Three seaside towns will take pilot units this summer, and we have nothing to give them yet. I need a tracked beach cleaning robot, battery driven, that picks litter out of dry sand while one person watches from the promenade. It has to catch things down to cigarette ends, about 8 mm thick, from the top 50 mm, in a strip at least 0.8 m wide. It should hold 30 kg of litter, and nobody should lift more than 25 kg at once to empty it. Plan on 30 a year, with a build cost under €20,000 each.

It travels on a small trailer and through beach gates: at most 1.9 m long, 1.4 m wide and 1.2 m high, and under 400 kg empty. It should do 2 km/h between jobs, press on the sand with no more than 20 kPa when full, clear 90 mm when it isn't digging, and push with 2,500 N when the front snags. I want three hours' work per charge, and some charge gained while it's parked in the sun. The operator must be able to look all round without turning the machine, and bathers should be able to read what it's doing. Put a stop button in reach from every side, and have it stop if someone opens it to empty it. Salt, rain and blown sand are normal, so the electrics need IP65.

Our maker is a sheet-metal and welding shop with a lathe. There's no money for moulds, and their tumbler takes nothing over 300 mm, so long edges get finished by hand. Use parts we can reorder next week. If a motor dies in August, the town's mechanic should be able to swap it.

**Design reasoning**

**What the beach asks for**

At the mass limit and full, the machine weighs 430 kg, or 4.2 kN. At 20 kPa that needs 0.21 m² of belt on the ground. The worst load is a snag: 2,500 N rearward on the digging edge, at full depth. The litter must be lifted out of the sand, sieved and dropped into something a person can carry, all within 1.9 m.

**Decisions**

1. **The sieve runs through the machine.** A sieve unit towed behind would put about 1.09 m of head after 1.10 m of track, 2.2 m in all. So the belt climbs at 34° between the tracks and drops litter into bins between their rear halves.

2. **Track size.** Catalogue belts, 150 wide with 48 links of 50 mm, have 765 mm on the ground between the end rollers. The middle two of the four rollers rock on a bogie. The idler slides 35 back to ship the belt and 20 forward to tension it.

3. **Track drive.** A 1 kW motor at 3,000 rpm gives 3.2 N m. Through 40:1, less about a fifth in losses, that is 100 N m. Ten teeth of 50 mm pitch make a 79.6 mm radius, so two tracks push 2 × 100 / 0.0796 = 2,510 N. Hanging the sprocket on the reducer's own bearings would save a housing, but belt pull would then go into the reducer. Each sprocket shaft runs in two 6206 bearings instead. A 200 N m peak puts 2.5 kN × 71/44 = 4.0 kN on the outer one, before belt preload.

4. **Picking up.** A 450 HB blade cuts, and a rotor with four combs of rubber tines sweeps litter up a ramp onto the belt. The cheeks stand 880 apart, and two slanted plates plough the margins in to the rotor. Rubber tines fold over a stone where steel ones would jam. The rotor's core is a 40 × 40 × 4 stainless tube. The full 2,500 N on its middle, over 922 between bearings, gives 576 N m and stays under 135 MPa even at its corners; 316 yields at about 205.

5. **Sieving twice.** The belt has 6 mm rods at 12.7 pitch, so its gaps are 6.7. The bins have 6 mm slots and hang in a cradle with a vibration motor and four rubber mounts. An 8 mm cigarette end passes neither.

6. **Slipping before breaking.** The belt's 400 W motor could put over 50 N m through its 50:1 reducer. A limiter inside the reducer slips at 20 N m, which is 20 / 0.0486 = 410 N of chain pull. The rotor's slips at 35 N m.

7. **One pivot, one actuator.** Lifting the whole head level would need two synchronised actuators and would move the belt's discharge. Instead the head swings about the belt's upper shaft, so litter always falls in the same place. With the blade 60 deep and 625 below the pivot, a snag needs 2,500 × 625/589 = 2.65 kN at the actuator. Even a 100 kg head acting 0.6 m out adds only 1.0 kN. The actuator gives 6 kN and locks itself.

8. **The lift's load path.** The actuator pulls on the middle of a 24.9 mm bar that spans 650 between the conveyor rails. At 6 kN that is 975 N m and 640 MPa, so the bar is quenched and tempered 42CrMo4, which yields at 750; structural steel would bend. Above, a braced portal of S355 tube takes the pull. Its 40 × 60 × 3 beam sees up to about 225 MPa in bending at 6 kN, against 355 at yield.

9. **Sealed units in an open body.** The belt needs a way through the hull, so the body can't be made tight. Each electric unit has its own sealed case, and the panels only shed rain and sand.

10. **Two batteries over the tracks.** One pack in the middle would take the bins' place. Two 24 V, 100 Ah modules of 21 kg sit one on each side and run in series.

11. **A folded skin.** A moulded shell would need tooling that 30 a year can't repay within €20,000. The skin is 2 mm aluminium in flat facets. The rear lid opens over the bins and the front cover over the electrics, each without the other.

12. **Seeing and being seen.** A bought pan-tilt camera on the deck looks all round. An LED sign sits in the sloping front. It can't be read from beside or behind, so both side walls and the tail have one too. A 120 W solar panel covers the lid.

**Making 30 a year**

- Frame, track beams and head: laser-cut plate and sawn tube, welded and powder coated. Long edges are brushed to R0.3 by hand before bending and welding.
- Holes for the lift bar: reamed in line after the head is welded, because two separately cut holes wouldn't line up.
- Rollers, housings, shafts and bushes: turned. The lands under the lip seals of track rollers, idlers and sprockets are ground and hard chromed against sand.
- Chain guides, belt runners, carrier rollers and pivot bushes: acetal, which runs without oil.
- Side louvres: sintered PA12, the only printed piece.
- Bought: motors with one 80 mm face, size 50 reducers, tracks, chains, sieve belt, bearings, actuator, camera, lamps and switches. One motor face and one reducer size keep spares few.

**Cables**

Each of the four drive motors has its own driver and one screened cable. Looms run in saddles along the side bays and pass the bulkhead through four grommets. They have slack at the head's pivot and at the cover's hinge. Drivers, actuator, batteries and controller share a CAN bus.

**Assembly and service**

1. Weld and coat the frame; bolt on the track units; fit sprocket bearings, gearmotors and belts.
2. Set the cradle, with its shaker and chute, on its mounts.
3. Build the head on a bench, slide it in from the front, and push the pivot bushes in from outside.
4. Fit the electrics on their bulkhead and the front cover's switch on its bracket, then the actuator. The lift bar goes in from the side.
5. Lower the body; add belt motor, batteries and bins; fit lid and cover last.

In service, the bins lift out under the rear lid. The sieve belt opens at connecting links. Park the camera level before opening both covers, or it can touch the lid's handle.

**Check against the brief**

The changes asked for below aren't in the model yet. All of them hold up its release.

- Strip 0.8 m: the slanted plates work at the blade's depth over 810 mm, but the blade itself is 646 wide. How well the margins are swept in is to be tested.
- Depth 50 mm: met by travel, 60 mm. To be tested: 50 mm at 2 km/h would bring in 0.81 × 0.05 × 0.56 = 23 litres of sand a second, so the controller must be made to slow deep passes. The test must set how far.
- Cigarette ends: met by the gaps, 6.7 and 6 mm; to be tested in wet sand.
- Litter 30 kg: met only for dense, sandy litter. The two bins hold about 44 litres, and the six narrow ones asked for below rather less, so light litter fills them first. Will the buyer accept emptying them more often?
- Lifts under 25 kg: missed. If the bins fill evenly, one with 15 kg in it weighs about 19 kg, but a bin brimful of wet sand would weigh more than 25 kg. Three narrow bins, side by side so that the belt fills them all, must replace each: 44 / 6 = 7.3 litres, at 2 kg a litre 15 kg of wet sand. How their rims, handles and knobs fit into the cradle, between shaker and chute, has to be worked out.
- Size: met. 1,677 long with the head up, 1,246 over the axle ends, 1,074 high with the camera tilted, where 1,900, 1,400 and 1,200 are allowed.
- Mass under 400 kg: budgeted at 300 kg, but adding up the pieces gives about 347. Met on either figure, but the larger batteries and small bins asked for here must fit into the 400 − 347 = 53 kg left; to be weighed.
- Ground pressure: met on average, 377 × 9.81 / (2 × 0.150 × 0.765) = 16 kPa of the 20 allowed. But a centre of gravity more than 765 / 6 × (20 / 16.1 − 1) = 31 mm from the middle of the contact would put over 20 under one end. As the head hangs ahead of the tracks, a rough sum of the pieces puts it some 60 mm forward with full bins, which gives about 24 kPa under the front end: a miss. Weight must be moved aft, and the balance then worked out exactly.
- Speed 2 km/h: met, 75 rpm × 0.5 m = 2.25 km/h.
- Clearance 90 mm: met, about 105 under the conveyor rails' lower corners.
- Push 2,500 N: rated torque gives 2,510 N before rolling losses, so a snag draws on the 200 N m peak. It also needs grip of about 0.7 of the weight; to be tested in loose sand. Loose dry sand gives about 0.6, so 0.6 × 3.4 = 2.0 kN with empty bins, a miss. Will the buyer accept that there?
- Three hours: missed. Three signs of 15 W on top of 1.6 kW make 1.645 kW, and 4.8 kWh / 1.645 kW = 2.9 h, with no reserve and on an estimated mean power. To be tested. Ageing will shorten it further, so larger batteries must be found, within the mass limit. The belt's reducer leaves them no more length, so they must be taller, and the lid raised at its tail to clear them.
- Charge in the sun: met by the panel, at best 120 W / 4.8 kWh = 2.5% of a charge an hour; the daily gain is to be tested.
- View: met, the camera pans without end. Whether its picture and the remote control reach the promenade is to be tested. Signs: one each for bathers ahead, behind and on both sides; in full sun to be tested.
- Stops: met, four buttons at the corners, at most 0.7 m away along a side, and a switch each under the rear lid and the front cover, all in one stop circuit. Without its own, the front cover could be opened with the drives running. Belt and rotor have no brakes, so their run-down must be measured against the time it takes to reach them. The electrics under the front cover stay live after a stop, so the service switch must be off before anyone works on them.
- IP65: the bought units are rated so. The antennas, satellite receiver and solar panel sit out in the rain, and are ordered to IP67. Our control box is to be tested. So is the life of the plain steel rotor chain in salt and sand.
- Spares in a week, motor swaps by the town's mechanic: to be tested. Each motor comes off its reducer with four screws and a plug.
- €20,000: not costed; the prices of all pieces and the shop's hours must be added up before release. Folded panels, no moulds and shared catalogue drives serve it.

Weak spots, neither of which I accept for the pilot:

- The rotor's chain guard leaves the upper sprocket and part of the chain bare. It needs closing before the machine works among bathers, so before the pilot. The guard must enclose the chain and both sprockets. With the head up there's no room for it between chain and side panel, so the panel's lower edge must be notched to let it pass. How to close the guard's back has to be worked out too, as the bearing's bolts and the reducer's take-up are in the way.
- An actuator that shuts shorter than 333 mm must never be fitted, because the rotor chain or its guard would then reach the side panel. Only the actuator stops the head there, so the frame must get a fixed stop for it.

design.py (build123d, millimetres) builds the pieces and their assembly, and ends with product, the parts list, where each made piece names the folder of its shop programs. Its other words: bodies: what moves as one, the first standing still; joins: how the copies of a body hold; joints: a tree, each at 0 in the pose drawn; stops: copies that meet at the end of a range; loops: pins that close a linkage; couples: gears, screws, belts and cables; rolls: how it runs on the floor; cables: drawn only; order: each copy with the way it comes from, and how far; show: about six seconds of the product at work; along: threaded on before the wire is fixed; digs: goes into the ground; carries: the load of its use; yearly: how many are made in a year; spec: the ratings, loads, sizes and flows of such a product; drives: what moves each axis; tools: tool points with their payload. Part 1 of 6:

FILE: design.py
"""Tracked beach cleaning robot. X points forward, Y to the left, Z up; side is -1 on the right and 1 on the left."""
import math
from functools import cache

from build123d import *


SIDES, HANDS = (-1, 1), ("right", "left")

# Stock
SKIN_T, BIN_T = 1.5, 1.2  # steel guard, skirts, chute and hull tail; bins
COVER_T = 2  # aluminium panels, covers and boxes
PANEL_R, COVER_R, CREASE_R = 5, 6, 16  # inside radii of the body's bends
BRACKET_T = 3
PLATE_T = 5
TAPPED_T = 6  # plates that take M6 or, in aluminium, M4
LUG_T = 10
TUBE, TUBE_WALL, TUBE_R = 40, 3, 5
EDGE_BREAK = 0.3  # metal blanks have their cut edges brushed round before bending, welding and coating; they are drawn square

# Body
TAIL_X, CORNER_X, NOSE_X = -850, 520, 600
BODY_Y, NOSE_Y = 600, 300
FLOOR_Z, WALL_Z, SEAM_Z, LIP_Z, TAIL_LIP_Z, DECK_Z = 373, 400, 628, 647, 656, 770
DECK_X, DECK_Y, RIDGE_X = 370, 545, -50
SPLIT_X, SPLIT_GAP = 100, 3  # between rear lid and front cover
CHAMFER = WALL_Z - FLOOR_Z
FRONT_SLOPE = math.atan2(DECK_Z - LIP_Z, CORNER_X - DECK_X)
LID_SLOPE = math.atan2(DECK_Z - TAIL_LIP_Z, RIDGE_X - TAIL_X)
CORNER_TURN = math.atan2(NOSE_X - CORNER_X, BODY_Y - NOSE_Y)
NOSE_DROP = (NOSE_X - CORNER_X) * math.tan(FRONT_SLOPE)
RIM = 20  # flanges that carry the seals
SEAL_W, SEAL_T, SEAL_SQUEEZE, SEAL_INSET = 12, 6, 2, 7  # soft foam strip on the flanges' flats
SEAL_BAR_Z = SEAM_Z + SEAL_T - SEAL_SQUEEZE
EDGE_Z = SEAM_Z + 2  # lower edge of both covers
HINGE_FLANGE, HINGE_LEAN = 40, 7  # stiffens both covers along the hinge line, and leans away from the hinge posts
LID_SWITCH_AT, LID_SWITCH_TAB = (-812, -370), (50, 44)
COVER_SWITCH_AT, COVER_SWITCH_Z = (190, -420), DECK_Z - 33  # COVER_SWITCH_Z: top of its bracket
SHELF_Y, SHELF_X = 471, 265  # inner edge and front end of the side floors
TAIL_RIVET_X, TAIL_RIVET_Z = -834, (420, 606)

# Fittings on the body
LAMP_D, LAMP_HOLE, LAMP_Y, LAMP_Z = 145, 120, 440, 482
SONAR_D, SONAR_HOLE, SONAR_Y, SONAR_Z = 60, 30, 334, 486
STOP_Y, TAIL_STOP_Y, STOP_Z = 558, 572, 566
BUTTON_HOLE, BUTTON_PITCH, BUTTON_Z = 22.3, 96, 488
INLET_Y, INLET_Z = 368, 480  # charging socket and service switch, outboard of the bins
LOUVRE_D, LOUVRE_HOLE, LOUVRE_X, LOUVRE_Z, LOUVRE_PCD, LOUVRE_SLATS = 120, 92, -443, 496, 106, 5
LATCH_X = (-598, -90, 188)  # two on the lid, one on the front cover
LATCH_PIVOT, LATCH_RIVETS, KEEPER_RIVETS = (-58, 7), (-24, -42), (-6, 6)  # pivot and latch rivets: from the seam; keeper rivets: along it, from the latch's middle
KEEPER_Z = 11
WINDOW_L, WINDOW_W, WINDOW_AT, WINDOW_EDGE, PANE_T = 500, 95, 146, 9, 3  # WINDOW_AT: down the slope from the deck
WINDOW_HOLE = 4  # for M3 in cover and pane: the sign's tapped holes stray by 0.6 over its length
SIGN_AT = (180, 476)  # middle of the signs in the side walls; the tail's is as high
SOLAR_L, SOLAR_W, SOLAR_T, SOLAR_AT = 740, 980, 3, 385  # SOLAR_AT: down the slope from the ridge
HINGE_Y, HINGE_L, HINGE_W, HINGE_T, HINGE_R = 275, 80, 60, 1.8, 4
HINGE_HOLE_X, HINGE_HOLE_Y, HINGE_RIVET_D = 20, (-30, 0, 30), 4
LID_AXIS, LID_OPEN, COVER_OPEN = (SPLIT_X, DECK_Z + HINGE_R), 50, 35  # lid and front cover swing on the same two pins
HINGE_PIN_D, HINGE_EAR, HINGE_POST_W, HINGE_POST_PITCH = 4.5, 12, 140, 100
HANDLE_X, HANDLE_PITCH, HANDLE_H, HANDLE_RAKE = 10, 180, 26, 24
FIN_AT, PUCK_AT, RECEIVER_AT, STUD_HOLE = (285, -228), (335, -147), (260, -322), 12.5
CAMERA_X, CAMERA_PAN, CAMERA_BOLTS, CAMERA_RISER, TILT_Z = 280, 33, 132, 14, 168
CAMERA_Z = DECK_Z + PLATE_T + CAMERA_RISER
STRUT_Y, STRUT_FOOT, STRUT_TOP, STRUT_EYE, STRUT_SHOULDER = 503, (-125, 418), (-100, 730), 10, 12
STRUT_BRACKET_W, STRUT_PAD, COVER_STRUT_X, COVER_STRUT_Z = 26, 26, 200, 562  # the cover's struts: top and foot
BUFFER_D, BUFFER_H, BUFFER_STUD, BUFFER_SQUEEZE, BUFFER_AT = 25, 20, 10, 1, (316, 70)  # under the camera
LOOM_X, LOOM_Y, LOOM_BEAM_Y = 140, (-110, 110), 420  # saddles of the cover's loom, under the deck and on the portal beam
SADDLE, SADDLE_X, SADDLE_Y, GAP_LANE = (14, 34, 36), (-190, 0), 540, 382  # cable saddles: length, inside width and height
WALL_SADDLE_X = (-660, -240, 260)
TAIL_SADDLE_Y = (-230, 0, 230)

# Frame
HULL_Y, HULL_X, HULL_Z = 455, (-835, -40), 110  # inner face, ends and lower edge of the side plates
RAIL_Y, RAIL_Z = HULL_Y + PLATE_T + TUBE / 2, FLOOR_Z - TUBE / 2
CRADLE_TUBE_X, AXLE_TUBE_X, AXLE_TUBE_Z = (-804, -330), (-520, -95), 140
PORTAL_X, PORTAL_Z, PORTAL_H = 150, 705, 60
BRACE_X, BRACE_Z, BRACE_W = -130, 200, 30  # feet of the portal's braces on the hull's top and front edges
TOW_X, TOW_Z, TOW_HOLE = (-790, -852), 150, 24
FLOOR_SCREW_X, BATTERY_SCREW_X = (-200, -50, 100), (-806, -342)
MAST_Y, MAST_X, MAST_PLATE = 15, (300, 342), 172
MAST_Z = DECK_Z - COVER_T - BUFFER_H + BUFFER_SQUEEZE - TAPPED_T
VENT_D = 6  # closed tubes are vented for welding and baking

# Tracks: rubber belt 150 x 50 x 48
TRACK_Y, TRACK_W, TRACK_LINKS, CARCASS, LUG_H = 540, 150, 48, 12, 12
HORN_Y, HORN_H = (13, 24), 15
SPROCKET_AT, SPROCKET_R, SPROCKET_TEETH, SPROCKET_T, TOOTH_H = (-720, 196), 74, 10, 15, 10
ROLLER_R, ROLLER_W, ROLLER_WAIST, GROOVE_W, GROOVE_DEPTH = 55, 84, 60, 52, 17
ROLLER_X, ROLLER_Z = (-640, -390, -125, 125), LUG_H + CARCASS + ROLLER_R
TOP_RUN_Z = SPROCKET_AT[1] + SPROCKET_R
IDLER_AT = (205, TOP_RUN_Z - ROLLER_R)
CARRIER_R = 35
CARRIER_AT = (-300, TOP_RUN_Z - CARRIER_R)
BEAM_Y, BEAM_Z, BEAM_X, BEAM_EDGE_Z = 55, 165, (-625, 125), 101  # half width, top, ends of the top, lower edge
BEAM_IN = BEAM_Y - PLATE_T
BOGIE_AT, BOGIE_Y, BOGIE_ROCK = ((ROLLER_X[1] + ROLLER_X[2]) / 2, 134), BEAM_Y + 2, 3
AXLE_D, AXLE_THREAD, AXLE_END, SPACER_D = 20, 16, 83, 30
ROLLER_SEAT, CARRIER_SEAT = 19, 29  # inner faces of a roller's bearings, from its middle
ROLLER_PRESS, CARRIER_PRESS = 0.025, 0.2  # in aluminium and in acetal: both keep their grip on the rings beyond 65 C
LIP_SEAL_W, LIP_SEAL_GAP = 7, 1
SHIELD_D, LABYRINTH, LABYRINTH_GAP = 62, 4, 0.5  # a rim on the roller stands round each sand shield, and the gap is packed with grease
MOUNT_L, MOUNT_BOLTS = 106, 78
STEM_W, STEM_H, STEM_X, GUIDE_X, ANCHOR_X = 40, 60, (-35, 130), (-40, 90), -120  # the idler goes back 35 to ship the belt, and forward 20
TENSION_ROD = 140
SLEEVE = (70, 50, 4)  # the tube that the stem slides in
STEM_Z = BEAM_Z + SLEEVE[0] / 2
HOUSING_L, HOUSING_SPIGOT, HOUSING_FLANGE, HOUSING_SEATS = 68, 72, 8, (17, 45)  # from the hull's outer face
HUB_PCD, HUB_PILOT, HUB_FLANGE, HUB_END = 72, 50, 10, 30  # HUB_END: from the track's middle

# Ball bearings to ISO 15: bore, outside, width
B6204, B6206, B6005, B6002 = (20, 47, 14), (30, 62, 16), (25, 47, 12), (15, 32, 9)
# Lands of the lip seals to DIN 3760, plunge ground and hard chromed: diameter, and ends along the piece
SHIELD_LAND = (SPACER_D, 1.5, ROLLER_W / 2 + 1 - ROLLER_SEAT - B6204[2])
HUB_LAND = (40, HULL_Y + PLATE_T + HOUSING_SEATS[1] + B6206[2] - TRACK_Y, -SPROCKET_T / 2)
# Circlip DIN 471 30 x 1.5, and its groove
CLIP_T, CLIP_GROOVE_D, CLIP_GROOVE_W = 1.5, 28.6, 1.6
CLIP_AT = HOUSING_SEATS[0] - B6206[2]
# Flanged bearing unit UCFL205
UNIT_L, UNIT_W, UNIT_BOLTS, UNIT_HOLE, UNIT_FLANGE, UNIT_H = 130, 68, 99, 16, 14, 36
# Parallel keys DIN 6885 A, 8 x 7
KEY_W, KEY_H, KEY_SEAT, KEY_HUB = 8, 7, 4, 3.3
SHORT_KEY, LONG_KEY = 25, 40
SHAFT_D = 25
# Right-angle reducers, size 50, and motors with an 80 square face, 70 pilot, 90 bolt circle and 19 shaft
REDUCER_W, REDUCER_R, REDUCER_OFFSET, REDUCER_PCD, REDUCER_FACE = 88, 60, 50, 100, 80
MOTOR_SQUARE, MOTOR_PILOT, MOTOR_PCD, MOTOR_SHAFT, MOTOR_FLANGE = 80, 70, 90, 19, 8
TRACK_MOTOR_L, ROTOR_MOTOR_L, BELT_MOTOR_L, BRAKE_L, ENCODER_L = 160, 140, 110, 42, 24
TRACK_RATIO, ROTOR_RATIO, BELT_RATIO = 40, 10, 50

# Head: roller chain ISO 606 08B-1
CHAIN_PITCH, CHAIN_ROLLER, CHAIN_INSIDE, CHAIN_H, TOOTH_W, CHAIN_HUB_L = 12.7, 8.5, 7.8, 11.8, 7.2, 28
SLOPE = 34
FOOT_AT, BELT_SPAN, BELT_TEETH, BELT_Y = (404, 96), 66, 24, 300  # lower shaft: the flights stay 30 above the blade's cut; span in pitches
BELT_L = BELT_SPAN * CHAIN_PITCH
BELT_TOOTH_W = 6  # 1.8 of side play in each chain takes up the scatter of the belt's width
ROD_D, FLIGHT_ROD_D, FLIGHT_H, FLIGHT_Y, FLIGHTS = 6, 8, 18, 285, 12
BELT_LIMIT, ROTOR_LIMIT = 20, 35  # N m at which the reducers' torque limiters slip
LIMITER_D, LIMITER_L = 64, 20  # the cap over a limiter's disc springs and setting nut
SIDE_Y, SIDE_LOW, SIDE_HIGH = 325, -50, 98  # conveyor rails
SIDE_OUT = SIDE_Y + PLATE_T
TIE, TIE_WALL, TIE_AT, STAY_AT = 30, 2, 186, (450, 710)
GUIDE_SPAN, GUIDE_W, GUIDE_H, GUIDE_SCREWS = (70, 770), 32, 15, (140, 430, 690)
RUNNER_Y, RUNNER_W, RUNNER_ACCESS = 98, 12, 10  # two strips under the rods
SKIRT_SPAN, SKIRT_Y, SKIRT_ABOVE = (-26, 680), 291, (58, 84)  # roofs over the belt's chains
ROTOR_AT, ROTOR_R, ROTOR_TEETH = (616, 120), 115, 16
ROTOR_SPAN, CHAIN_SLOPE, CHAIN_Y = 24, 39, 492
COMBS, CORE, CORE_WALL, CORE_L = 4, 40, 4, 640  # the combs lie on the faces of a square tube
STUB_D, STUB_PLUG, STUB_FLANGE, CORE_WAY = 30, 30, (48, 4), 56  # CORE_WAY: the tube goes in through cheek, funnel and rail
COMB_T, COMB_FOOT, COMB_HOLE, COMB_SCREWS = 15, 30, 6, range(-275, 276, 110)
TINES, TINE_PITCH, TINE_ROOT, TINE_W = 21, 30, 24, 20
CHEEK_Y = 440
CHEEK_OUT = CHEEK_Y + PLATE_T
CHEEK_FOOT, THROAT_TOP = ((424, 180), (529, 55), (602, 37), (674, 59), (720, 101)), (524, 233)  # lower edge of the cheeks; upper edge of cheeks and rails behind the hood
# 78 is free between the rotor's core and the blade and ramp
BLADE_AT, BLADE_ANGLE, BLADE_W, BLADE_SCREW_AT, BLADE_SCREW_Y = (598, 0), 20, 55, 42, (-290, -145, 0, 145, 290)
BLADE_SINK = 11.3
RAMP_FROM, RAMP_KNEE, RAMP_ANGLE, RAMP_L = 28, 60, 53, 85  # it ends where the tines leave it
RAMP_RIB_AT, RAMP_RIB_H = 22, 30  # up from the ramp's bend
FLAP_T, FLAP_L, FLAP_TAPER, FLAP_Y = 5, 55, 46, 288  # beyond the ramp's lip it narrows to pass between the belt's chains
FLAP_BAR_W, FLAP_BAR_T, FLAP_SCREW_Y = 20, 2, range(-300, 301, 100)
FUNNEL_X, FUNNEL_Z, FUNNEL_RAKE = 714, (35, 101, 147, 185), 50  # front end; its knee, its foot and top there, and its top at the rail
HOOD, HOOD_T = ((564, 263), (594, 241), (636, 261), (708, 231), (736, 155)), 3
HOOD_Y, HOOD_SCREW_Y, HOOD_SCREW_PITCH, CLEAT_L, CLEAT_LEG = 448, 424, 36, 54, 26
GUARD_Y, GUARD_R, GUARD_W, GUARD_L, GUARD_TAIL = 530, 52, 56, 125, 250
GUARD_TAB_W, GUARD_TAB_HOLE, GUARD_TAB_AT = 40, 15, {-1: 85, 1: 22}
GUARD_RIB, GUARD_RIB_AT = (34, 8), (62, 108)
LIFT_AT, LIFT_TOP, LIFT_RANGE = (468, 273), (305, 640), (-4, 7)  # the blade goes from 60 deep to 110 clear, as high as the hull
ACTUATOR_SHUT, ACTUATOR_STROKE, ACTUATOR_EYE, ACTUATOR_NUT = 333, 120, 28, 24  # shut, it stops the head before chain and cheeks reach the body
# The rails' two reamed holes alone locate the lift bar. Its sockets float by 1 on the cheeks, and are tightened once it is in
LIFT_BAR_D, BAR_WAY, SOCKET_HOLE = SHAFT_D - 0.1, 28, 8
SOCKET_L, SOCKET_D, SOCKET_PCD, COLLAR_D, COLLAR_W = 50, 60, 48, 40, 16
TRUNNION_D, TRUNNION_PCD, TRUNNION_FLANGE, TRUNNION_BOSS, TRUNNION_L = 40, 72, 8, 18, 36
TRUNNION_PILOT = 56  # in the rail; it takes the head's load off the screws
PIVOT_Y, BUSH_D, BUSH_FLANGE, PIVOT_PLAY = 350, 52, 6, 1
TORQUE_Y, TORQUE_AT = 376, ((BELT_L - 125, -28), (BELT_L - 125, 12))
TAKE_UP_AT, TAKE_UP_BOLT, TAKE_UP = 92, 40, (-4, 10)  # belt and chain have more than a pitch of take-up

# Two bins side by side, and their cradle
BIN_X, BIN_Y, BIN_W, BIN_Z, BIN_RIM, BIN_TAPER, BIN_PLAY = (-755, -366), 168, 280, 180, 26, 10, 2
BIN_R = 2  # inside radius of its bends
SIEVE_SLOT, SIEVE_GRID, SIEVE_PITCH = (56, 6), (5, 14), (68, 17)
CRADLE_X, CRADLE_Y, MOUNT_Y, MOUNT_D, MOUNT_H = (-822, -304), 343, 280, 25, 20
CRADLE_RIM, RIB_X, BIN_HANDLE_PITCH, BIN_HANDLE_H = 30, (-778, -354), 300, 58
KNOB_AT, KNOB_D, KNOB_H, KNOB_STUD = (110, 154), 25, 46, 12
CRADLE_Z = FLOOR_Z + MOUNT_H + BRACKET_T
SHAKER_X, SHAKER_H, SHAKER_FEET = -786, 34, (36, 70)
CHUTE_AT, CHUTE_ANGLE, CHUTE_L, CHUTE_SCREW_X, CHUTE_SCREW_Z = (BIN_X[1] + 3, 428), 55, 68, (-350, -320), 414  # CHUTE_AT: its lower edge
CHUTE_NOTCH = (30, 18)

# Electrics
BATTERY = (420, 140, 215)
BATTERY_X, BATTERY_Z = sum(BATTERY_SCREW_X) / 2, FLOOR_Z + COVER_T + BRACKET_T
BAY_X, BAY_Y, BAY_Z, BAY_TOP = (PORTAL_X + TUBE / 2, 465), 498, 476, 640
BAY_FLOOR = BAY_Z + COVER_T
BAY_SCREW_Z, GROMMET_Y, GROMMET_Z, GROMMET_HOLE = (540, 620), (-400, -340, 340, 400), 606, 40
DRIVER, CONVERTER, COMPUTER = (130, 84, 46), (74, 74, 32), (120, 130, 56)
CONTACTOR, FUSE, BUS_BLOCK, SAFETY_RELAY = (56, 60, 60), (56, 60, 32), (56, 140, 32), (56, 140, 50)
POWER_RELAY, POWER_RELAY_AT, CHARGE_RELAY, CHARGE_RELAY_AT = (56, 72, 32), (228, 392), (56, 40, 32), (228, 456)
PLUG_D, PLUG_H = 17, 14
DRIVER_AT = [(270, y) for y in (-420, -320, -220, -120)]
CONVERTER_AT = [(228, 110), (228, 210), (228, 310)]  # 24 V, 12 V, solar charger
COMPUTER_AT, RELAY_AT, CONTACTOR_AT = (372, 400), (400, -117), [(400, -445), (400, -375)]
BUS_BLOCK_AT = [(400, -264), (228, -2)]  # switched, and always live
FUSE_X, FUSE_Y = (-200, -130), -407  # main and branch fuse
SHELF_BEAM_X, SHELF_BEAM_H, SHELF_SCREW_X, SHELF_SCREW_Y = (446, 472), 25, 455, 482
# With its gussets, ribs and hangers the loaded shelf's first mode is near 39 Hz; the tracks' links and lugs shake it at up to 12.5 and 25 Hz
SHELF_RIB_X, SHELF_RIB_Y, SHELF_RIB_H = (176, 444), (185, 340), 20
HANGER_X, HANGER_Y, HANGER_W, HANGER_TAB = 334, 38, 14, 12
SPLASH_Z, SPLASH_Y = 415, 345  # the splash plate's edge on the nose, and its half width at the shelf
FOOT_OUT, FOOT_T = 8, 3  # a unit's screws stand this far beyond its case
BOX, BOX_AT, BOX_FLANGE = (130, 190, 60), (372, 185), 16
GASKET_W, GASKET_T, GASKET_GAP = 8, 3, 2
GLAND_Y, GLAND_Z = {-1: (-54, -18, 18, 54), 1: (-30, 30)}, 34  # in the box's rear and front walls
# The board's keyed headers: edge, place along it, and poles
TERMINALS = {"actuator": (-1, -44, 5), "CAN": (-1, -18, 3), "contactor": (-1, -1, 2), "supply": (-1, 15, 2), "shaker": (-1, 32, 2), "stops": (-1, 49, 2),
             "buttons": (1, -30, 6), "sensors": (1, 14, 4), "lights": (1, 40, 2)}
TERMINAL_X = 38
PLUGS = {DRIVER: 4, CONVERTER: 3, COMPUTER: 6, CONTACTOR: 3, FUSE: 3, BUS_BLOCK: 7, SAFETY_RELAY: 7, POWER_RELAY: 4, CHARGE_RELAY: 2}
BATTERY_PLUGS = {"minus": (174, -45), "plus": (174, 45), "CAN in": (120, 45), "CAN out": (120, -45)}  # from the middle of its top
BOARD, BOARD_T, BOARD_HOLES, BOARD_LIFT = (90, 140), 2, (80, 130), 8

# Fasteners: head diameter or width across flats, and height
CLEAR = {3: 3.4, 4: 4.5, 5: 5.5, 6: 6.6, 8: 9, 10: 11, 12: 13.5, 16: 17}
PITCH = {3: 0.5, 4: 0.7, 5: 0.8, 6: 1, 8: 1.25, 10: 1.5, 12: 1.75, 16: 2}
CAP_HEAD = {3: 5.5, 4: 7, 5: 8.5, 6: 10, 8: 13}
BUTTON_HEAD = {3: (5.7, 1.65), 4: (7.6, 2.2), 5: (9.5, 2.75), 6: (10.5, 3.3), 8: (14, 4.4), 10: (17.5, 5.5)}
HEX_HEAD = {8: (13, 5.3), 10: (16, 6.4), 12: (18, 7.5)}
NUT = {3: (5.5, 2.4), 4: (7, 3.2), 5: (8, 4.7), 6: (10, 5.2), 8: (13, 6.8), 10: (16, 8.4), 12: (18, 10.8), 16: (24, 14.8)}
LOCK_NUT = {5: 6.2, 6: 7, 8: 9.2, 12: 14.4, 16: 19.6}  # height over the nylon ring
WASHER = {6: (6.4, 12, 1.6), 12: (13, 24, 2.5)}  # bore, outside, thickness
RIVET_NUT_HOLE, RIVET_NUT_HEAD = 9, 12
CLINCH = {5: (6.4, 8.7, 2), 6: (8.7, 11, 4)}  # shank, body, height
RIVET_D, RIVET_HOLE = 3.2, 3.4

UP, DOWN = (Align.CENTER, Align.CENTER, Align.MIN), (Align.CENTER, Align.CENTER, Align.MAX)


# ---------------------------------------------------------------- places and shared features

def facing(point, normal, x=None):
    """A place whose Z points along normal."""
    x = x or ((0, 1, 0) if abs(Vector(normal).normalized().X) > 0.99 else (1, 0, 0))
    x = Vector(x) - Vector(normal).normalized() * Vector(x).dot(Vector(normal).normalized())
    return Plane(point, x_dir=x, z_dir=normal).location


def outward(side, at, y, turn=0):
    """A place on a cross axis through at (x, z): Z points away from the robot's middle, X is raised by turn."""
    return facing((at[0], side * y, at[1]), (0, side, 0), (math.cos(math.radians(turn)), 0, math.sin(math.radians(turn))))


def sunk(place, depth):
    """The same place, deeper in the work."""
    return place * Pos(0, 0, -depth)


def behind(place, depth):
    """The place on the far face of work that is so deep."""
    return place * Pos(0, 0, -depth) * Rot(180, 0, 0)


def polar(at, length, angle):
    return at[0] + length * math.cos(math.radians(angle)), at[1] + length * math.sin(math.radians(angle))


def bolt_circle(at, pcd, angles=(45, 135, 225, 315)):
    return [polar(at, pcd / 2, a) for a in angles]


def corners(a, b):
    return [(i * a / 2, j * b / 2) for i in SIDES for j in SIDES]


def uphill(start, along, above=0, slope=SLOPE):
    """A point measured up the conveyor's slope, and square to it."""
    return polar(polar(start, along, 180 - slope), above, 90 - slope)


def up_chain(start, along, above=0):
    return uphill(start, along, above, CHAIN_SLOPE)


def lifted(point, about, angle):
    x, z = point[0] - about[0], point[1] - about[1]
    return polar(about, math.hypot(x, z), math.degrees(math.atan2(z, x)) + angle)


def bearing_to(a, b):
    return math.degrees(math.atan2(b[1] - a[1], b[0] - a[0]))


def pitch_radius(teeth):
    return CHAIN_PITCH / 2 / math.sin(math.pi / teeth)


def wrap(*wheels, grow=0):
    """The face inside a taut band round circles (x, y, r) that are listed anticlockwise."""
    pairs = list(zip(wheels, wheels[1:] + wheels[:1]))
    normals = [bearing_to(a, b) - math.degrees(math.acos((a[2] - b[2]) / math.dist(a[:2], b[:2]))) for a, b in pairs]
    edges = []
    for (a, b), start, end in zip(pairs, normals, normals[1:] + normals[:1]):
        edges.append(Edge.make_line(polar(a, a[2] + grow, start), polar(b, b[2] + grow, start)))
        edges.append(Edge.make_three_point_arc(*[polar(b, b[2] + grow, start + k * ((end - start) % 360) / 2) for k in range(3)]))
    return Face(Wire(edges))


def drill(d, places, depth=LUG_T):
    """Holes in the part being built, reaching depth to both sides of each place."""
    with Locations(*places):
        Cylinder(d / 2, 2 * depth, mode=Mode.SUBTRACT)


def rivet_nut_holes(places):
    """Countersunk holes for M6 rivet nuts in a wall of the tube being built."""
    with Locations(*places):
        CounterSinkHole(RIVET_NUT_HOLE / 2, RIVET_NUT_HEAD / 2, LUG_T, counter_sink_angle=90)


def outline(points, radius=0):
    """A polygon in the sketch being drawn, its corners rounded."""
    area = sum(a[0] * b[1] - a[1] * b[0] for a, b in zip(points, [*points[1:], points[0]]))
    face = Face(Wire.make_polygon(points if area > 0 else points[::-1]))
    add(face.fillet_2d(radius, face.vertices()) if radius else face)


def circles(d, centres):
    """Holes in the sketch being drawn."""
    with Locations(*centres):
        Circle(d / 2, mode=Mode.SUBTRACT)


def slot(start, end, width):
    """A slot in the sketch being drawn."""
    with Locations(((start[0] + end[0]) / 2, (start[1] + end[1]) / 2)):
        SlotCenterToCenter(math.dist(start, end), width, rotation=bearing_to(start, end), mode=Mode.SUBTRACT)


def section(*points):
    """Half the section of a turned piece, from (diameter, z) or (diameter, z, chamfer)."""
    spots = [Vector(p[0] / 2, 0, p[1]) for p in points]
    line = []
    for k, (p, spot) in enumerate(zip(points, spots)):
        line += [spot + (spots[n % len(spots)] - spot).normalized() * p[2] for n in (k - 1, k + 1)] if len(p) > 2 else [spot]
    return Face(Wire.make_polygon(line))


def both_ends(*points):
    """A section's points above z = 0, and their images below it."""
    return [*points, *[(p[0], -p[1], *p[2:]) for p in points[::-1]]]


def keyseat(shaft_d, z, length):
    """A keyseat on the +X side of the shaft being built."""
    floor = Plane((shaft_d / 2 - KEY_SEAT, 0, z), x_dir=(0, 0, 1), z_dir=(1, 0, 0))
    extrude(floor * wrap((KEY_W / 2 - length / 2, 0, KEY_W / 2), (length / 2 - KEY_W / 2, 0, KEY_W / 2)), KEY_H, mode=Mode.SUBTRACT)


def keyway(bore, length=400):
    """A keyway through the +X side of the hub being built."""
    Box(bore / 2 + KEY_HUB, KEY_W, length, align=(Align.MIN, Align.CENTER, Align.CENTER), mode=Mode.SUBTRACT)


def folded(t, *facets, r=None):
    """Sheet of thickness t behind flat facets given by their corners, bent to an inside radius of r or t; a slight crease is rounder.
    Each facet is bent from the first earlier one that it shares an edge with; other shared edges are seams."""
    # Seams and corner reliefs are welded shut and ground; they are drawn as cut
    facets = [[Vector(p) for p in facet] for facet in facets]
    radius = lambda angle: CREASE_R if angle < 10 else r or t
    edges = lambda facet: list(zip(facet, facet[1:] + facet[:1]))
    find = lambda facet, a, b: next((k for k, (p, q) in enumerate(edges(facet)) if (p - a).length + (q - b).length < 0.001), None)
    parent = {}
    for i in range(1, len(facets)):
        parent[i] = next(j for j in range(i) for a, b in edges(facets[i]) if (find(facets[j], a, b), find(facets[j], b, a)) != (None, None))
        if any(find(facets[parent[i]], a, b) is not None for a, b in edges(facets[i])):
            facets[i].reverse()
    normals = [sum((a.cross(b) for a, b in edges(facet)), Vector()).normalized() for facet in facets]
    flats, meets = [], {}
    for i, facet in enumerate(facets):
        lines = []
        for k, (a, b) in enumerate(edges(facet)):
            way, setback = (b - a).normalized(), 0
            for j in (j for j, other in enumerate(facets) if find(other, b, a) is not None):
                angle, convex = normals[i].get_angle(normals[j]), normals[i].cross(normals[j]).dot(way) > 0
                bend = j == parent.get(i) or i == parent.get(j)
                setback = (convex * t + bend * radius(angle)) * math.tan(math.radians(angle / 2)) + (0 if bend else 0.15)
                meets[i, k] = (j, find(facets[j], b, a), angle, convex)
            lines.append((a + normals[i].cross(way) * setback, way))
        flats.append([p + u * ((q - p).cross(v).dot(normals[i]) / u.cross(v).dot(normals[i])) for (p, u), (q, v) in zip(lines[-1:] + lines, lines)])
    solids = [Solid.extrude(Face(Wire.make_polygon(flat)), normal * -t) for flat, normal in zip(flats, normals)]
    for (i, k), (j, m, angle, convex) in meets.items():
        if parent.get(j) == i:
            (a, b), (c, d), n = edges(flats[i])[k], edges(flats[j])[m], normals[i]
            way = (b - a).normalized()
            relief = [t * ((i, (k + s) % len(flats[i])) in meets or (j, (m - s) % len(flats[j])) in meets) for s in SIDES]
            a, b = a + way * (max(0, (d - a).dot(way)) + relief[0]), b + way * (min(0, (c - b).dot(way)) - relief[1])
            axis = Axis(a - n * (t + radius(angle)), way) if convex else Axis(a + n * radius(angle), -way)
            solids.append(Solid.revolve(Face(Wire.make_polygon([a, b, b - n * t, a - n * t])), angle, axis))
    return solids[0].fuse(*solids[1:], tol=0.0001).clean()


def flange(a, b, way, mitre=(0, 0)):
    """The facet that stands on the edge from a to b and reaches by way; mitre shortens its free edge."""
    a, b = Vector(a), Vector(b)
    along = (b - a).normalized()
    return [a, b, b + Vector(way) - along * mitre[1], a + Vector(way) + along * mitre[0]]


def profile(points, half):
    """Facets along a line of (x, z), reaching half to each side. The metal lies to the right of the line."""
    return [[(a[0], -half, a[1]), (b[0], -half, b[1]), (b[0], half, b[1]), (a[0], half, a[1])] for a, b in zip(points, points[1:])]


def level(x0, x1, half, z):
    """A level facet with its metal below it."""
    return [(x0, -half, z), (x1, -half, z), (x1, half, z), (x0, half, z)]


def upright(points, y):
    return [(x, y, z) for x, z in points]


# Points of the head
PIVOT_AT = uphill(FOOT_AT, BELT_L)
ROTOR_DRIVE_AT = up_chain(ROTOR_AT, ROTOR_SPAN * CHAIN_PITCH)
BELT_R = pitch_radius(BELT_TEETH)
GUIDE_ABOVE = BELT_R - CHAIN_H / 2 - GUIDE_H / 2
RUNNER_H = math.floor(BELT_R - FLIGHT_ROD_D / 2 - TIE / 2)
RUNNER_HOLES = [facing((0, -TIE / 2, side * RUNNER_Y), (0, -1, 0)) for side in SIDES]  # in the underside of tie and stays
SOLE_Z = BLADE_AT[1] + 2  # of rails and funnels
FUNNEL_LINE = ((BLADE_AT[0], SIDE_OUT - 1), (FUNNEL_X, CHEEK_Y))  # its outer face, in plan
RAMP_START, RAMP_BEND = (polar(polar(BLADE_AT, d, 180 - BLADE_ANGLE), PLATE_T, 270 - BLADE_ANGLE) for d in (RAMP_FROM, RAMP_KNEE))
RAMP_TOP = polar(RAMP_BEND, RAMP_L, 180 - RAMP_ANGLE)
BLADE_PLACE = facing((BLADE_AT[0], 0, BLADE_AT[1]), (math.sin(math.radians(BLADE_ANGLE)), 0, math.cos(math.radians(BLADE_ANGLE))))
BLADE_SCREWS = [Pos(-BLADE_SCREW_AT, y) for y in BLADE_SCREW_Y]
LIP = Pos(RAMP_TOP[0], 0, RAMP_TOP[1]) * Rot(0, 180 + RAMP_ANGLE, 0) * Pos(0, 0, PLATE_T)  # under the ramp's lip: X points up the ramp, Z away from it
FLAP_HOLES = [(-FLAP_BAR_W / 2, y) for y in FLAP_SCREW_Y]
TRUNNION_ANGLES = (90, 180, 270)
UNIT_HOLES = {at: [uphill(at, s * UNIT_BOLTS / 2, 0, slope) for s in SIDES] for at, slope in ((ROTOR_AT, CHAIN_SLOPE), (FOOT_AT, SLOPE))}
GUARD_SCREWS = [up_chain(ROTOR_AT, GUARD_TAB_AT[s], s * (GUARD_R + GUARD_TAB_HOLE)) for s in SIDES]
SOCKET_ANGLES = (90, 210, 330)
CHUTE_HOLES = [outward(side, (x, CHUTE_SCREW_Z), CRADLE_Y) for side in SIDES for x in CHUTE_SCREW_X]
# The middles of the hood's two front faces
HOOD_FACES = [Pos((a[0] + b[0]) / 2, 0, (a[1] + b[1]) / 2) * Rot(0, -bearing_to(a, b), 0) for a, b in zip(HOOD[2:], HOOD[3:])]
HOOD_SCREWS = [face * Pos(x, y) for face in HOOD_FACES for x, y in corners(HOOD_SCREW_PITCH, 2 * HOOD_SCREW_Y)]
CLEAT_DROP = 17
CLEAT_HOLES = [(p.X, p.Z) for p in ((face * Pos(s * HOOD_SCREW_PITCH / 2, 0, -HOOD_T - CLEAT_DROP)).position for face in HOOD_FACES for s in SIDES)]


def on_corner(side, y, z):
    """A place on one of the slanted front corner walls; its Y points up."""
    normal = (math.cos(CORNER_TURN), side * math.sin(CORNER_TURN), 0)
    return facing((NOSE_X - (y - NOSE_Y) * math.tan(CORNER_TURN), side * y, z), normal, (-normal[1], normal[0], 0))


def on_side(side, x, z):
    """A place on a side wall; its Y points up."""
    return facing((x, side * BODY_Y, z), (0, side, 0), (-side, 0, 0))


def on_tail(y, z):
    return facing((TAIL_X, y, z), (-1, 0, 0), (0, -1, 0))


# Places on the skin
BUTTONS = [facing((NOSE_X, (k - 1.5) * BUTTON_PITCH, BUTTON_Z), (1, 0, 0)) for k in range(4)]
TAIL_STOPS = [on_tail(side * TAIL_STOP_Y, STOP_Z) for side in SIDES]
INLETS = [on_tail(side * INLET_Y, INLET_Z) for side in SIDES]
LOUVRE_SCREWS = [Pos(*p) for p in bolt_circle((0, 0), LOUVRE_PCD)]
WINDOW = Pos(DECK_X, 0, DECK_Z) * Rot(0, math.degrees(FRONT_SLOPE), 0) * Pos(WINDOW_AT, 0)
WINDOW_SCREWS = [Pos(s * (WINDOW_W / 2 + WINDOW_EDGE), k * (WINDOW_L / 2 + WINDOW_EDGE)) for s in SIDES for k in (-1, 0, 1)]
# Front cover, right side, tail and left side
SIGNS = [WINDOW, *[wall * Rot(0, 0, -90) for wall in (on_side(-1, *SIGN_AT), on_tail(0, SIGN_AT[1]), on_side(1, *SIGN_AT))]]
ROOF = Pos(RIDGE_X, 0, DECK_Z) * Rot(0, -math.degrees(LID_SLOPE), 0)
SOLAR = ROOF * Pos(-SOLAR_AT, 0)
SOLAR_RIVETS = [Pos(k * (SOLAR_L / 2 - 12) / 3, side * (SOLAR_W / 2 - 10)) for side in SIDES for k in (-3, -1, 1, 3)]
SOLAR_LEAD = Pos(SOLAR_L / 2 - 50, 400)
HINGES = [Pos(SPLIT_X, side * HINGE_Y, DECK_Z) for side in SIDES]
HINGE_POST_HOLES = [Pos(PORTAL_X - SPLIT_X, side * HINGE_POST_PITCH / 2, PORTAL_Z - DECK_Z) for side in SIDES]
HANDLE_SCREWS = [Pos(HANDLE_X, side * HANDLE_PITCH / 2, DECK_Z) for side in SIDES]
CAMERA_HOLES = corners(CAMERA_BOLTS, CAMERA_BOLTS)
SHAKER_HOLES = corners(*SHAKER_FEET)
BOX_SCREWS = corners(BOX[0] - 40, BOX[1] + BOX_FLANGE + 4) + corners(BOX[0] + BOX_FLANGE + 4, BOX[1] / 2.5)
BOX_FEET = corners(BOX[0] - 30, BOX[1] - 24)
BOX_GLANDS = [facing((side * BOX[0] / 2, y, GLAND_Z), (side, 0, 0)) for side, ys in GLAND_Y.items() for y in ys]
BAY_UNITS = [(at, size) for size, places in ((DRIVER, DRIVER_AT), (CONVERTER, CONVERTER_AT), (COMPUTER, [COMPUTER_AT]), (CONTACTOR, CONTACTOR_AT), (BUS_BLOCK, BUS_BLOCK_AT), (SAFETY_RELAY, [RELAY_AT]),
                                             (POWER_RELAY, [POWER_RELAY_AT]), (CHARGE_RELAY, [CHARGE_RELAY_AT])) for at in places]
FUSE_HOLES = [(x, FUSE_Y + s * (FUSE[0] / 2 + FOOT_OUT)) for x in FUSE_X for s in SIDES]
UNIT_SCREWS = [Pos(x + s * (size[0] / 2 + FOOT_OUT), y, BAY_FLOOR) for (x, y), size in BAY_UNITS for s in SIDES]
BAY_SCREWS = [facing((BAY_X[0] + COVER_T, side * RAIL_Y, z), (1, 0, 0)) for side in SIDES for z in BAY_SCREW_Z]
SHELF_SCREWS = [Pos(SHELF_SCREW_X, side * y, BAY_FLOOR) for y in (HANGER_Y, *SHELF_RIB_Y, SHELF_SCREW_Y) for side in SIDES]
BIN_MOUTHS = [Pos(sum(BIN_X) / 2, side * BIN_Y, CRADLE_Z) for side in SIDES]
BIN_HANDLE_SCREWS = [Pos(0, side * BIN_HANDLE_PITCH / 2) for side in SIDES]
BIN_KNOBS = [Pos(side * KNOB_AT[0], side * KNOB_AT[1]) for side in SIDES]
GROMMETS = [facing((BAY_X[0] + COVER_T, y, GROMMET_Z), (1, 0, 0)) for y in GROMMET_Y]


def latch_rivets(side, xs):
    return [on_side(side, x, SEAM_Z + z) for x in xs for z in LATCH_RIVETS]


def keeper_rivets(side, xs):
    return [on_side(side, x + dx, SEAM_Z + KEEPER_Z) for x in xs for dx in KEEPER_RIVETS]


def hinge_holes(leaf):
    return [hinge * Pos(leaf * HINGE_HOLE_X, y) for hinge in HINGES for y in HINGE_HOLE_Y]


def sign_opening(place):
    """The opening for a sign in the panel being built, with the holes for its screws."""
    with Locations(place):
        Box(WINDOW_W, WINDOW_L, 4 * COVER_T, mode=Mode.SUBTRACT)
    drill(WINDOW_HOLE, [place * p for p in WINDOW_SCREWS])


# ---------------------------------------------------------------- body

CORNER_IN = (CORNER_X - CHAMFER * math.tan(math.pi / 4 - CORNER_TURN / 2), BODY_Y - CHAMFER, FLOOR_Z)  # where the chamfers end below
NOSE_IN = (NOSE_X - CHAMFER, NOSE_Y - CHAMFER * math.tan(CORNER_TURN / 2), FLOOR_Z)
NOSE_SEAM = 0.25  # weld gap at each side of the nose panel


@cache
def make_side_panel_right():
    tail_low, tail_high = (TAIL_X, -BODY_Y, WALL_Z), (TAIL_X, -BODY_Y, SEAM_Z)
    low, high = (CORNER_X, -BODY_Y, WALL_Z), (CORNER_X, -BODY_Y, SEAM_Z)
    nose_low, nose_high = (NOSE_X, -NOSE_Y, WALL_Z), (NOSE_X, -NOSE_Y, SEAM_Z - NOSE_DROP)
    tail_in, corner_in = (TAIL_X + CHAMFER, -CORNER_IN[1], FLOOR_Z), (CORNER_IN[0], -CORNER_IN[1], FLOOR_Z)
    ledge = RIM - CORNER_IN[1]
    post_x, post_y = PORTAL_X - TUBE / 2 - 6, -RAIL_Y - TUBE / 2 - LUG_T - 4  # the floor passes the portal, its strut pads and the bulkhead
    floor = [(CORNER_IN[0] - RIM, ledge), (SHELF_X + RIM, ledge), (SHELF_X, post_y), (post_x, post_y), (post_x, -SHELF_Y), (tail_in[0], -SHELF_Y)]
    with BuildPart() as panel:
        add(folded(COVER_T, [tail_low, low, high, tail_high], [low, nose_low, nose_high, high],
                   flange(tail_high, high, (0, RIM, 0), (RIM + 2, RIM + 2)),
                   [tail_low, tail_in, corner_in, low], [low, corner_in, (NOSE_IN[0], -NOSE_IN[1], FLOOR_Z), nose_low],
                   [tail_in, corner_in, *[(x, y, FLOOR_Z) for x, y in floor]], r=PANEL_R))
        drill(CLEAR[6], [Pos(x, -RAIL_Y, FLOOR_Z) for x in FLOOR_SCREW_X + BATTERY_SCREW_X])
        drill(LAMP_HOLE + 1, [on_corner(-1, LAMP_Y, LAMP_Z)])
        drill(SONAR_HOLE + 0.5, [on_corner(-1, SONAR_Y, SONAR_Z)])
        drill(BUTTON_HOLE, [on_corner(-1, STOP_Y, STOP_Z)])
        drill(LOUVRE_HOLE, [on_side(-1, LOUVRE_X, LOUVRE_Z)])
        drill(CLEAR[3], [on_side(-1, LOUVRE_X, LOUVRE_Z) * p for p in LOUVRE_SCREWS])
        drill(RIVET_HOLE, latch_rivets(-1, LATCH_X) + [on_side(-1, TAIL_RIVET_X, z) for z in TAIL_RIVET_Z])
        sign_opening(SIGNS[1])
    return panel.part


@cache
def make_side_panel_left():
    with BuildPart() as panel:
        add(make_side_panel_right())
        mirror(about=Plane.XZ, mode=Mode.REPLACE)
    return panel.part


@cache
def make_nose_panel():
    half = NOSE_Y - 2 * NOSE_SEAM
    low, high = ([(NOSE_X, side * half, z) for side in SIDES] for z in (WALL_Z, SEAM_Z - NOSE_DROP))
    with BuildPart() as panel:
        add(folded(COVER_T, low + high[::-1], flange(*high, (-RIM, 0, 0), (6, 6)), flange(*low, (-CHAMFER, 0, -CHAMFER), [NOSE_Y - NOSE_IN[1]] * 2), r=PANEL_R))
        drill(BUTTON_HOLE, BUTTONS)
    return panel.part


@cache
def make_splash_plate():  # shuts the electrics off from the sand that the rotor throws
    rear, front = (SHELF_BEAM_X[1] + 3, BAY_Z + 4), (NOSE_X - COVER_T, SPLASH_Z)
    edge = [(front[0], side * (NOSE_Y - 8), front[1]) for side in SIDES]
    with BuildPart() as plate:
        add(folded(COVER_T, [*edge, *[(rear[0], -side * SPLASH_Y, rear[1]) for side in SIDES]]))
    return plate.part


@cache
def make_tail_panel():
    half, clipped = BODY_Y - COVER_T, 8  # its corners clear the side panels' bends
    low, high, foot, head = ([(TAIL_X, side * y, z) for side in SIDES] for y, z in ((half - clipped, WALL_Z), (half - clipped, SEAM_Z), (half, WALL_Z + clipped), (half, SEAM_Z - clipped)))
    top, (reach, width) = flange(*high, (RIM, 0, 0), (RIM, RIM)), LID_SWITCH_TAB
    tab = [(TAIL_X + x, LID_SWITCH_AT[1] + s * width / 2, SEAM_Z) for x, s in ((RIM, 1), (reach, 1), (reach, -1), (RIM, -1))]
    with BuildPart() as panel:
        add(folded(COVER_T, [*high, head[1], foot[1], *low[::-1], foot[0], head[0]], [*top[:3], *tab, top[3]],
                   flange(*low, (CHAMFER - 1, 0, 1 - CHAMFER), (CHAMFER, CHAMFER)), *[flange(a, b, (CHAMFER, 0, 0), (4, 4)) for a, b in zip(foot, head)]))
        drill(BUTTON_HOLE, TAIL_STOPS)
        drill(STUD_HOLE, [Pos(*LID_SWITCH_AT, SEAM_Z)])
        drill(SONAR_HOLE + 0.5, INLETS)
        sign_opening(SIGNS[2])
        drill(RIVET_HOLE, [on_side(side, TAIL_RIVET_X, z) for side in SIDES for z in TAIL_RIVET_Z])
    return panel.part


@cache
def make_front_cover():
    back = SPLIT_X + SPLIT_GAP / 2
    deck, shoulder, corner, nose, end = ({side: (x, side * y, z) for side in SIDES} for x, y, z in (
        (back, DECK_Y, DECK_Z), (DECK_X, DECK_Y, DECK_Z), (CORNER_X, BODY_Y, LIP_Z), (NOSE_X, NOSE_Y, LIP_Z - NOSE_DROP), (back, BODY_Y, LIP_Z)))
    rim = [end[-1], corner[-1], nose[-1], nose[1], corner[1], end[1]]
    with BuildPart() as cover:
        add(folded(COVER_T, [deck[-1], shoulder[-1], shoulder[1], deck[1]], [shoulder[-1], *rim[1:5], shoulder[1]],
                   *[[deck[s], shoulder[s], corner[s], end[s]] for s in SIDES],
                   *[flange(a, b, (0, 0, EDGE_Z - LIP_Z)) for a, b in zip(rim, rim[1:])], flange(deck[-1], deck[1], (HINGE_LEAN, 0, -HINGE_FLANGE), (8, 8)), r=COVER_R))
        sign_opening(WINDOW)
        drill(CLEAR[6], [Pos(CAMERA_X + x, y, DECK_Z) for x, y in CAMERA_HOLES])
        drill(25, [Pos(CAMERA_X, 0, DECK_Z)])
        drill(STUD_HOLE, [Pos(*at, DECK_Z) for at in (FIN_AT, PUCK_AT, RECEIVER_AT)])
        drill(HINGE_RIVET_D + 0.2, hinge_holes(1))
        drill(RIVET_HOLE, [p for side in SIDES for p in keeper_rivets(side, LATCH_X[2:])])
    return cover.part


@cache
def make_rear_lid():
    front = SPLIT_X - SPLIT_GAP / 2
    tail_y = BODY_Y - (BODY_Y - DECK_Y) * (TAIL_LIP_Z - LIP_Z) / (DECK_Z - LIP_Z)
    tail, ridge, deck, end, heel, foot = ({side: (x, side * y, z) for side in SIDES} for x, y, z in (
        (TAIL_X, tail_y, TAIL_LIP_Z), (RIDGE_X, DECK_Y, DECK_Z), (front, DECK_Y, DECK_Z), (front, BODY_Y, LIP_Z), (TAIL_X, BODY_Y, LIP_Z), (TAIL_X, BODY_Y, EDGE_Z)))
    with BuildPart() as lid:
        add(folded(COVER_T, [tail[-1], ridge[-1], ridge[1], tail[1]], [ridge[-1], deck[-1], deck[1], ridge[1]],
                   *[[tail[s], ridge[s], deck[s], end[s], heel[s]] for s in SIDES],
                   [tail[-1], tail[1], heel[1], foot[1], foot[-1], heel[-1]],
                   *[flange(heel[s], end[s], (0, 0, EDGE_Z - LIP_Z)) for s in SIDES], flange(deck[-1], deck[1], (-HINGE_LEAN, 0, -HINGE_FLANGE), (8, 8)), r=COVER_R))
        drill(HINGE_RIVET_D + 0.2, hinge_holes(-1))
        drill(RIVET_HOLE, [SOLAR * p for p in SOLAR_RIVETS] + [p for side in SIDES for p in keeper_rivets(side, LATCH_X[:2])])
        drill(CLEAR[5], HANDLE_SCREWS)
        drill(24, [SOLAR * SOLAR_LEAD])
    return lid.part


def strip(length, width, thickness):
    with BuildPart() as part:
        Box(length, width, thickness, align=UP)
    return part.part


# The foam strips cushion the covers and keep rain out of the seam. The body is open below, so each electric unit has a sealed case of its own
SIDE_SEAL_X = (TAIL_X + SEAL_INSET + SEAL_W + 0.2, CORNER_X - RIM - 2)
SEAL_BAR_W = RIM - COVER_T
LID_BAR_X, COVER_BAR_X = (TAIL_X + RIM + 0.2, SPLIT_X - SPLIT_GAP), (SPLIT_X + SPLIT_GAP, SIDE_SEAL_X[1])


@cache
def make_side_seal():
    return strip(SIDE_SEAL_X[1] - SIDE_SEAL_X[0], SEAL_W, SEAL_T)


@cache
def make_tail_seal():
    return strip(2 * (BODY_Y - SEAL_INSET), SEAL_W, SEAL_T)


@cache
def make_nose_seal():
    return strip(2 * NOSE_Y - RIM, SEAL_W, SEAL_T)


@cache
def make_lid_side_bar():  # the bars lie inside the covers' edges and press the foam
    return strip(LID_BAR_X[1] - LID_BAR_X[0], SEAL_BAR_W, COVER_T)


@cache
def make_lid_tail_bar():
    return strip(2 * (BODY_Y - COVER_T - 1), SEAL_BAR_W, COVER_T)


@cache
def make_cover_side_bar():
    return strip(COVER_BAR_X[1] - COVER_BAR_X[0], SEAL_BAR_W, COVER_T)


@cache
def make_cover_nose_bar():
    return strip(2 * NOSE_Y - RIM, SEAL_BAR_W, COVER_T)

@cache
def make_window():
    with BuildPart() as pane:
        with BuildSketch():
            RectangleRounded(WINDOW_W + 4 * WINDOW_EDGE, WINDOW_L + 4 * WINDOW_EDGE, 5)
            circles(WINDOW_HOLE, WINDOW_SCREWS)
        extrude(amount=-PANE_T)
    return pane.part


@cache
def make_louvre():
    pitch = LOUVRE_HOLE / (LOUVRE_SLATS + 0.5)
    with BuildPart() as louvre:
        revolve(section((0, 0), (LOUVRE_D, 0), (LOUVRE_D, 3, 1), (LOUVRE_HOLE + 6, 3), (LOUVRE_HOLE, 7), (0, 7)))
        for k in range(LOUVRE_SLATS):  # slots that slope down and outward, to shed rain
            y = (k - (LOUVRE_SLATS - 1) / 2) * pitch
            with BuildSketch(Plane((0, y, 3.5), x_dir=(1, 0, 0), z_dir=(0, -1, 1))):
                SlotOverall(2 * math.sqrt((LOUVRE_HOLE / 2 - 3) ** 2 - (abs(y) + 4) ** 2), 5)
            extrude(amount=10, both=True, mode=Mode.SUBTRACT)
        drill(CLEAR[3], LOUVRE_SCREWS)
    return louvre.part


@cache
def make_camera_plate():
    with BuildPart() as plate:
        with BuildSketch():
            outline([(-125, -86), (84, -86), (84, 86), (-125, 86)], 6)
            circles(CLEAR[6], CAMERA_HOLES)
            circles(24, [(0, 0)])
        extrude(amount=PLATE_T)
    return plate.part


@cache
def make_camera_riser():
    with BuildPart() as riser:
        revolve(section((CLEAR[6], 0), (24, 0, 0.5), (24, CAMERA_RISER, 0.5), (CLEAR[6], CAMERA_RISER)))
    return riser.part


STRUT_ON_ROOF = (ROOF.inverse() * Pos(STRUT_TOP[0], 0, STRUT_TOP[1])).position


@cache
def make_strut_bracket():
    reach, half = -STRUT_ON_ROOF.Z - COVER_T, STRUT_BRACKET_W / 2
    with BuildPart() as bracket:
        add(folded(BRACKET_T, level(-30, 30, half, 0), upright([(30, 0), (-30, 0), (-12, -reach - 12), (12, -reach - 12)], -half)))
        drill(6.2, [facing((0, -half, -reach), (0, -1, 0))])
    return bracket.part


STRUT_FACE = STRUT_SHOULDER / 2 + WASHER[6][2]  # of both brackets, from the strut's middle
STRUT_FOOT_SCREWS = [x - STRUT_FOOT[0] for x in FLOOR_SCREW_X[:2]]


@cache
def make_strut_foot():  # stands on two of the floor's screws
    half, reach, rise = STRUT_FOOT_SCREWS[1] + 12, STRUT_Y - STRUT_FACE - RAIL_Y, STRUT_FOOT[1] - FLOOR_Z - COVER_T
    base = [(-half, -12, 0), (-half, reach, 0), (half, reach, 0), (half, -12, 0)]
    with BuildPart() as foot:
        add(folded(BRACKET_T, base, upright([(-half, 0), (half, 0), (half, 18), (12, rise + 12), (-12, rise + 12), (-half, 18)], reach)))
        drill(CLEAR[6], [Pos(x, 0) for x in STRUT_FOOT_SCREWS])
        drill(6.2, [outward(1, (0, rise), reach)])
    return foot.part


@cache
def make_strut_pad():  # on a portal post, for the foot of one of the cover's struts
    with BuildPart() as pad:
        with BuildSketch():
            RectangleRounded(STRUT_PAD, STRUT_PAD, 4)
            circles(6, [(0, 0)])
        extrude(amount=LUG_T)
    return pad.part


HINGE_EARS = (HINGE_L / 2 + 0.5, HINGE_L / 2 + HINGE_EAR)  # their inner and outer edges


@cache
def make_hinge_post():  # reaches from the portal beam up through the seam, and carries a hinge's pin on two ears
    x, sole, toe, half = -BRACKET_T / 2, PORTAL_Z - DECK_Z, PORTAL_X + TUBE / 2 - TUBE_R - SPLIT_X, HINGE_POST_W / 2
    (inner, outer), top = HINGE_EARS, HINGE_R - HINGE_PIN_D / 2
    edge = both_ends((sole, half), (sole + RIM, half), (top, outer), (top, inner), (-1, inner))
    with BuildPart() as post:
        add(folded(BRACKET_T, level(x, toe, half, sole)[::-1], [(x, y, z) for z, y in edge]))
        drill(CLEAR[6], HINGE_POST_HOLES)
    return post.part


@cache
def make_hinge_pin():  # takes the place of the hinge's own loose pin
    with BuildPart() as rod:
        Cylinder(HINGE_PIN_D / 2, 2 * HINGE_EARS[1])
    return rod.part


# ---------------------------------------------------------------- frame

def tube(length, width=TUBE, height=TUBE, wall=TUBE_WALL):
    """A hollow section along Z, about its middle."""
    with BuildPart() as stock:
        with BuildSketch():
            RectangleRounded(width, height, wall + TUBE_R - TUBE_WALL)
            RectangleRounded(width - 2 * wall, height - 2 * wall, TUBE_R - TUBE_WALL, mode=Mode.SUBTRACT)
        extrude(amount=length / 2, both=True)
    return stock.part


RAIL_X = (HULL_X[0] + PLATE_T, PORTAL_X + TUBE / 2 + 10)
POST_Z = (FLOOR_Z + PORTAL_Z) / 2
# Rivet nuts, on the +X wall of each tube
RAIL_NUTS, CRADLE_NUTS, POST_NUTS = ([facing((TUBE / 2, 0, z), (1, 0, 0)) for z in zs] for zs in (
    [x - sum(RAIL_X) / 2 for x in FLOOR_SCREW_X + BATTERY_SCREW_X], (-MOUNT_Y, MOUNT_Y), [z - POST_Z for z in BAY_SCREW_Z]))
POST_VENTS = [facing((0, side * TUBE / 2, PORTAL_Z - PORTAL_H / 2 - POST_Z), (0, side, 0)) for side in SIDES]
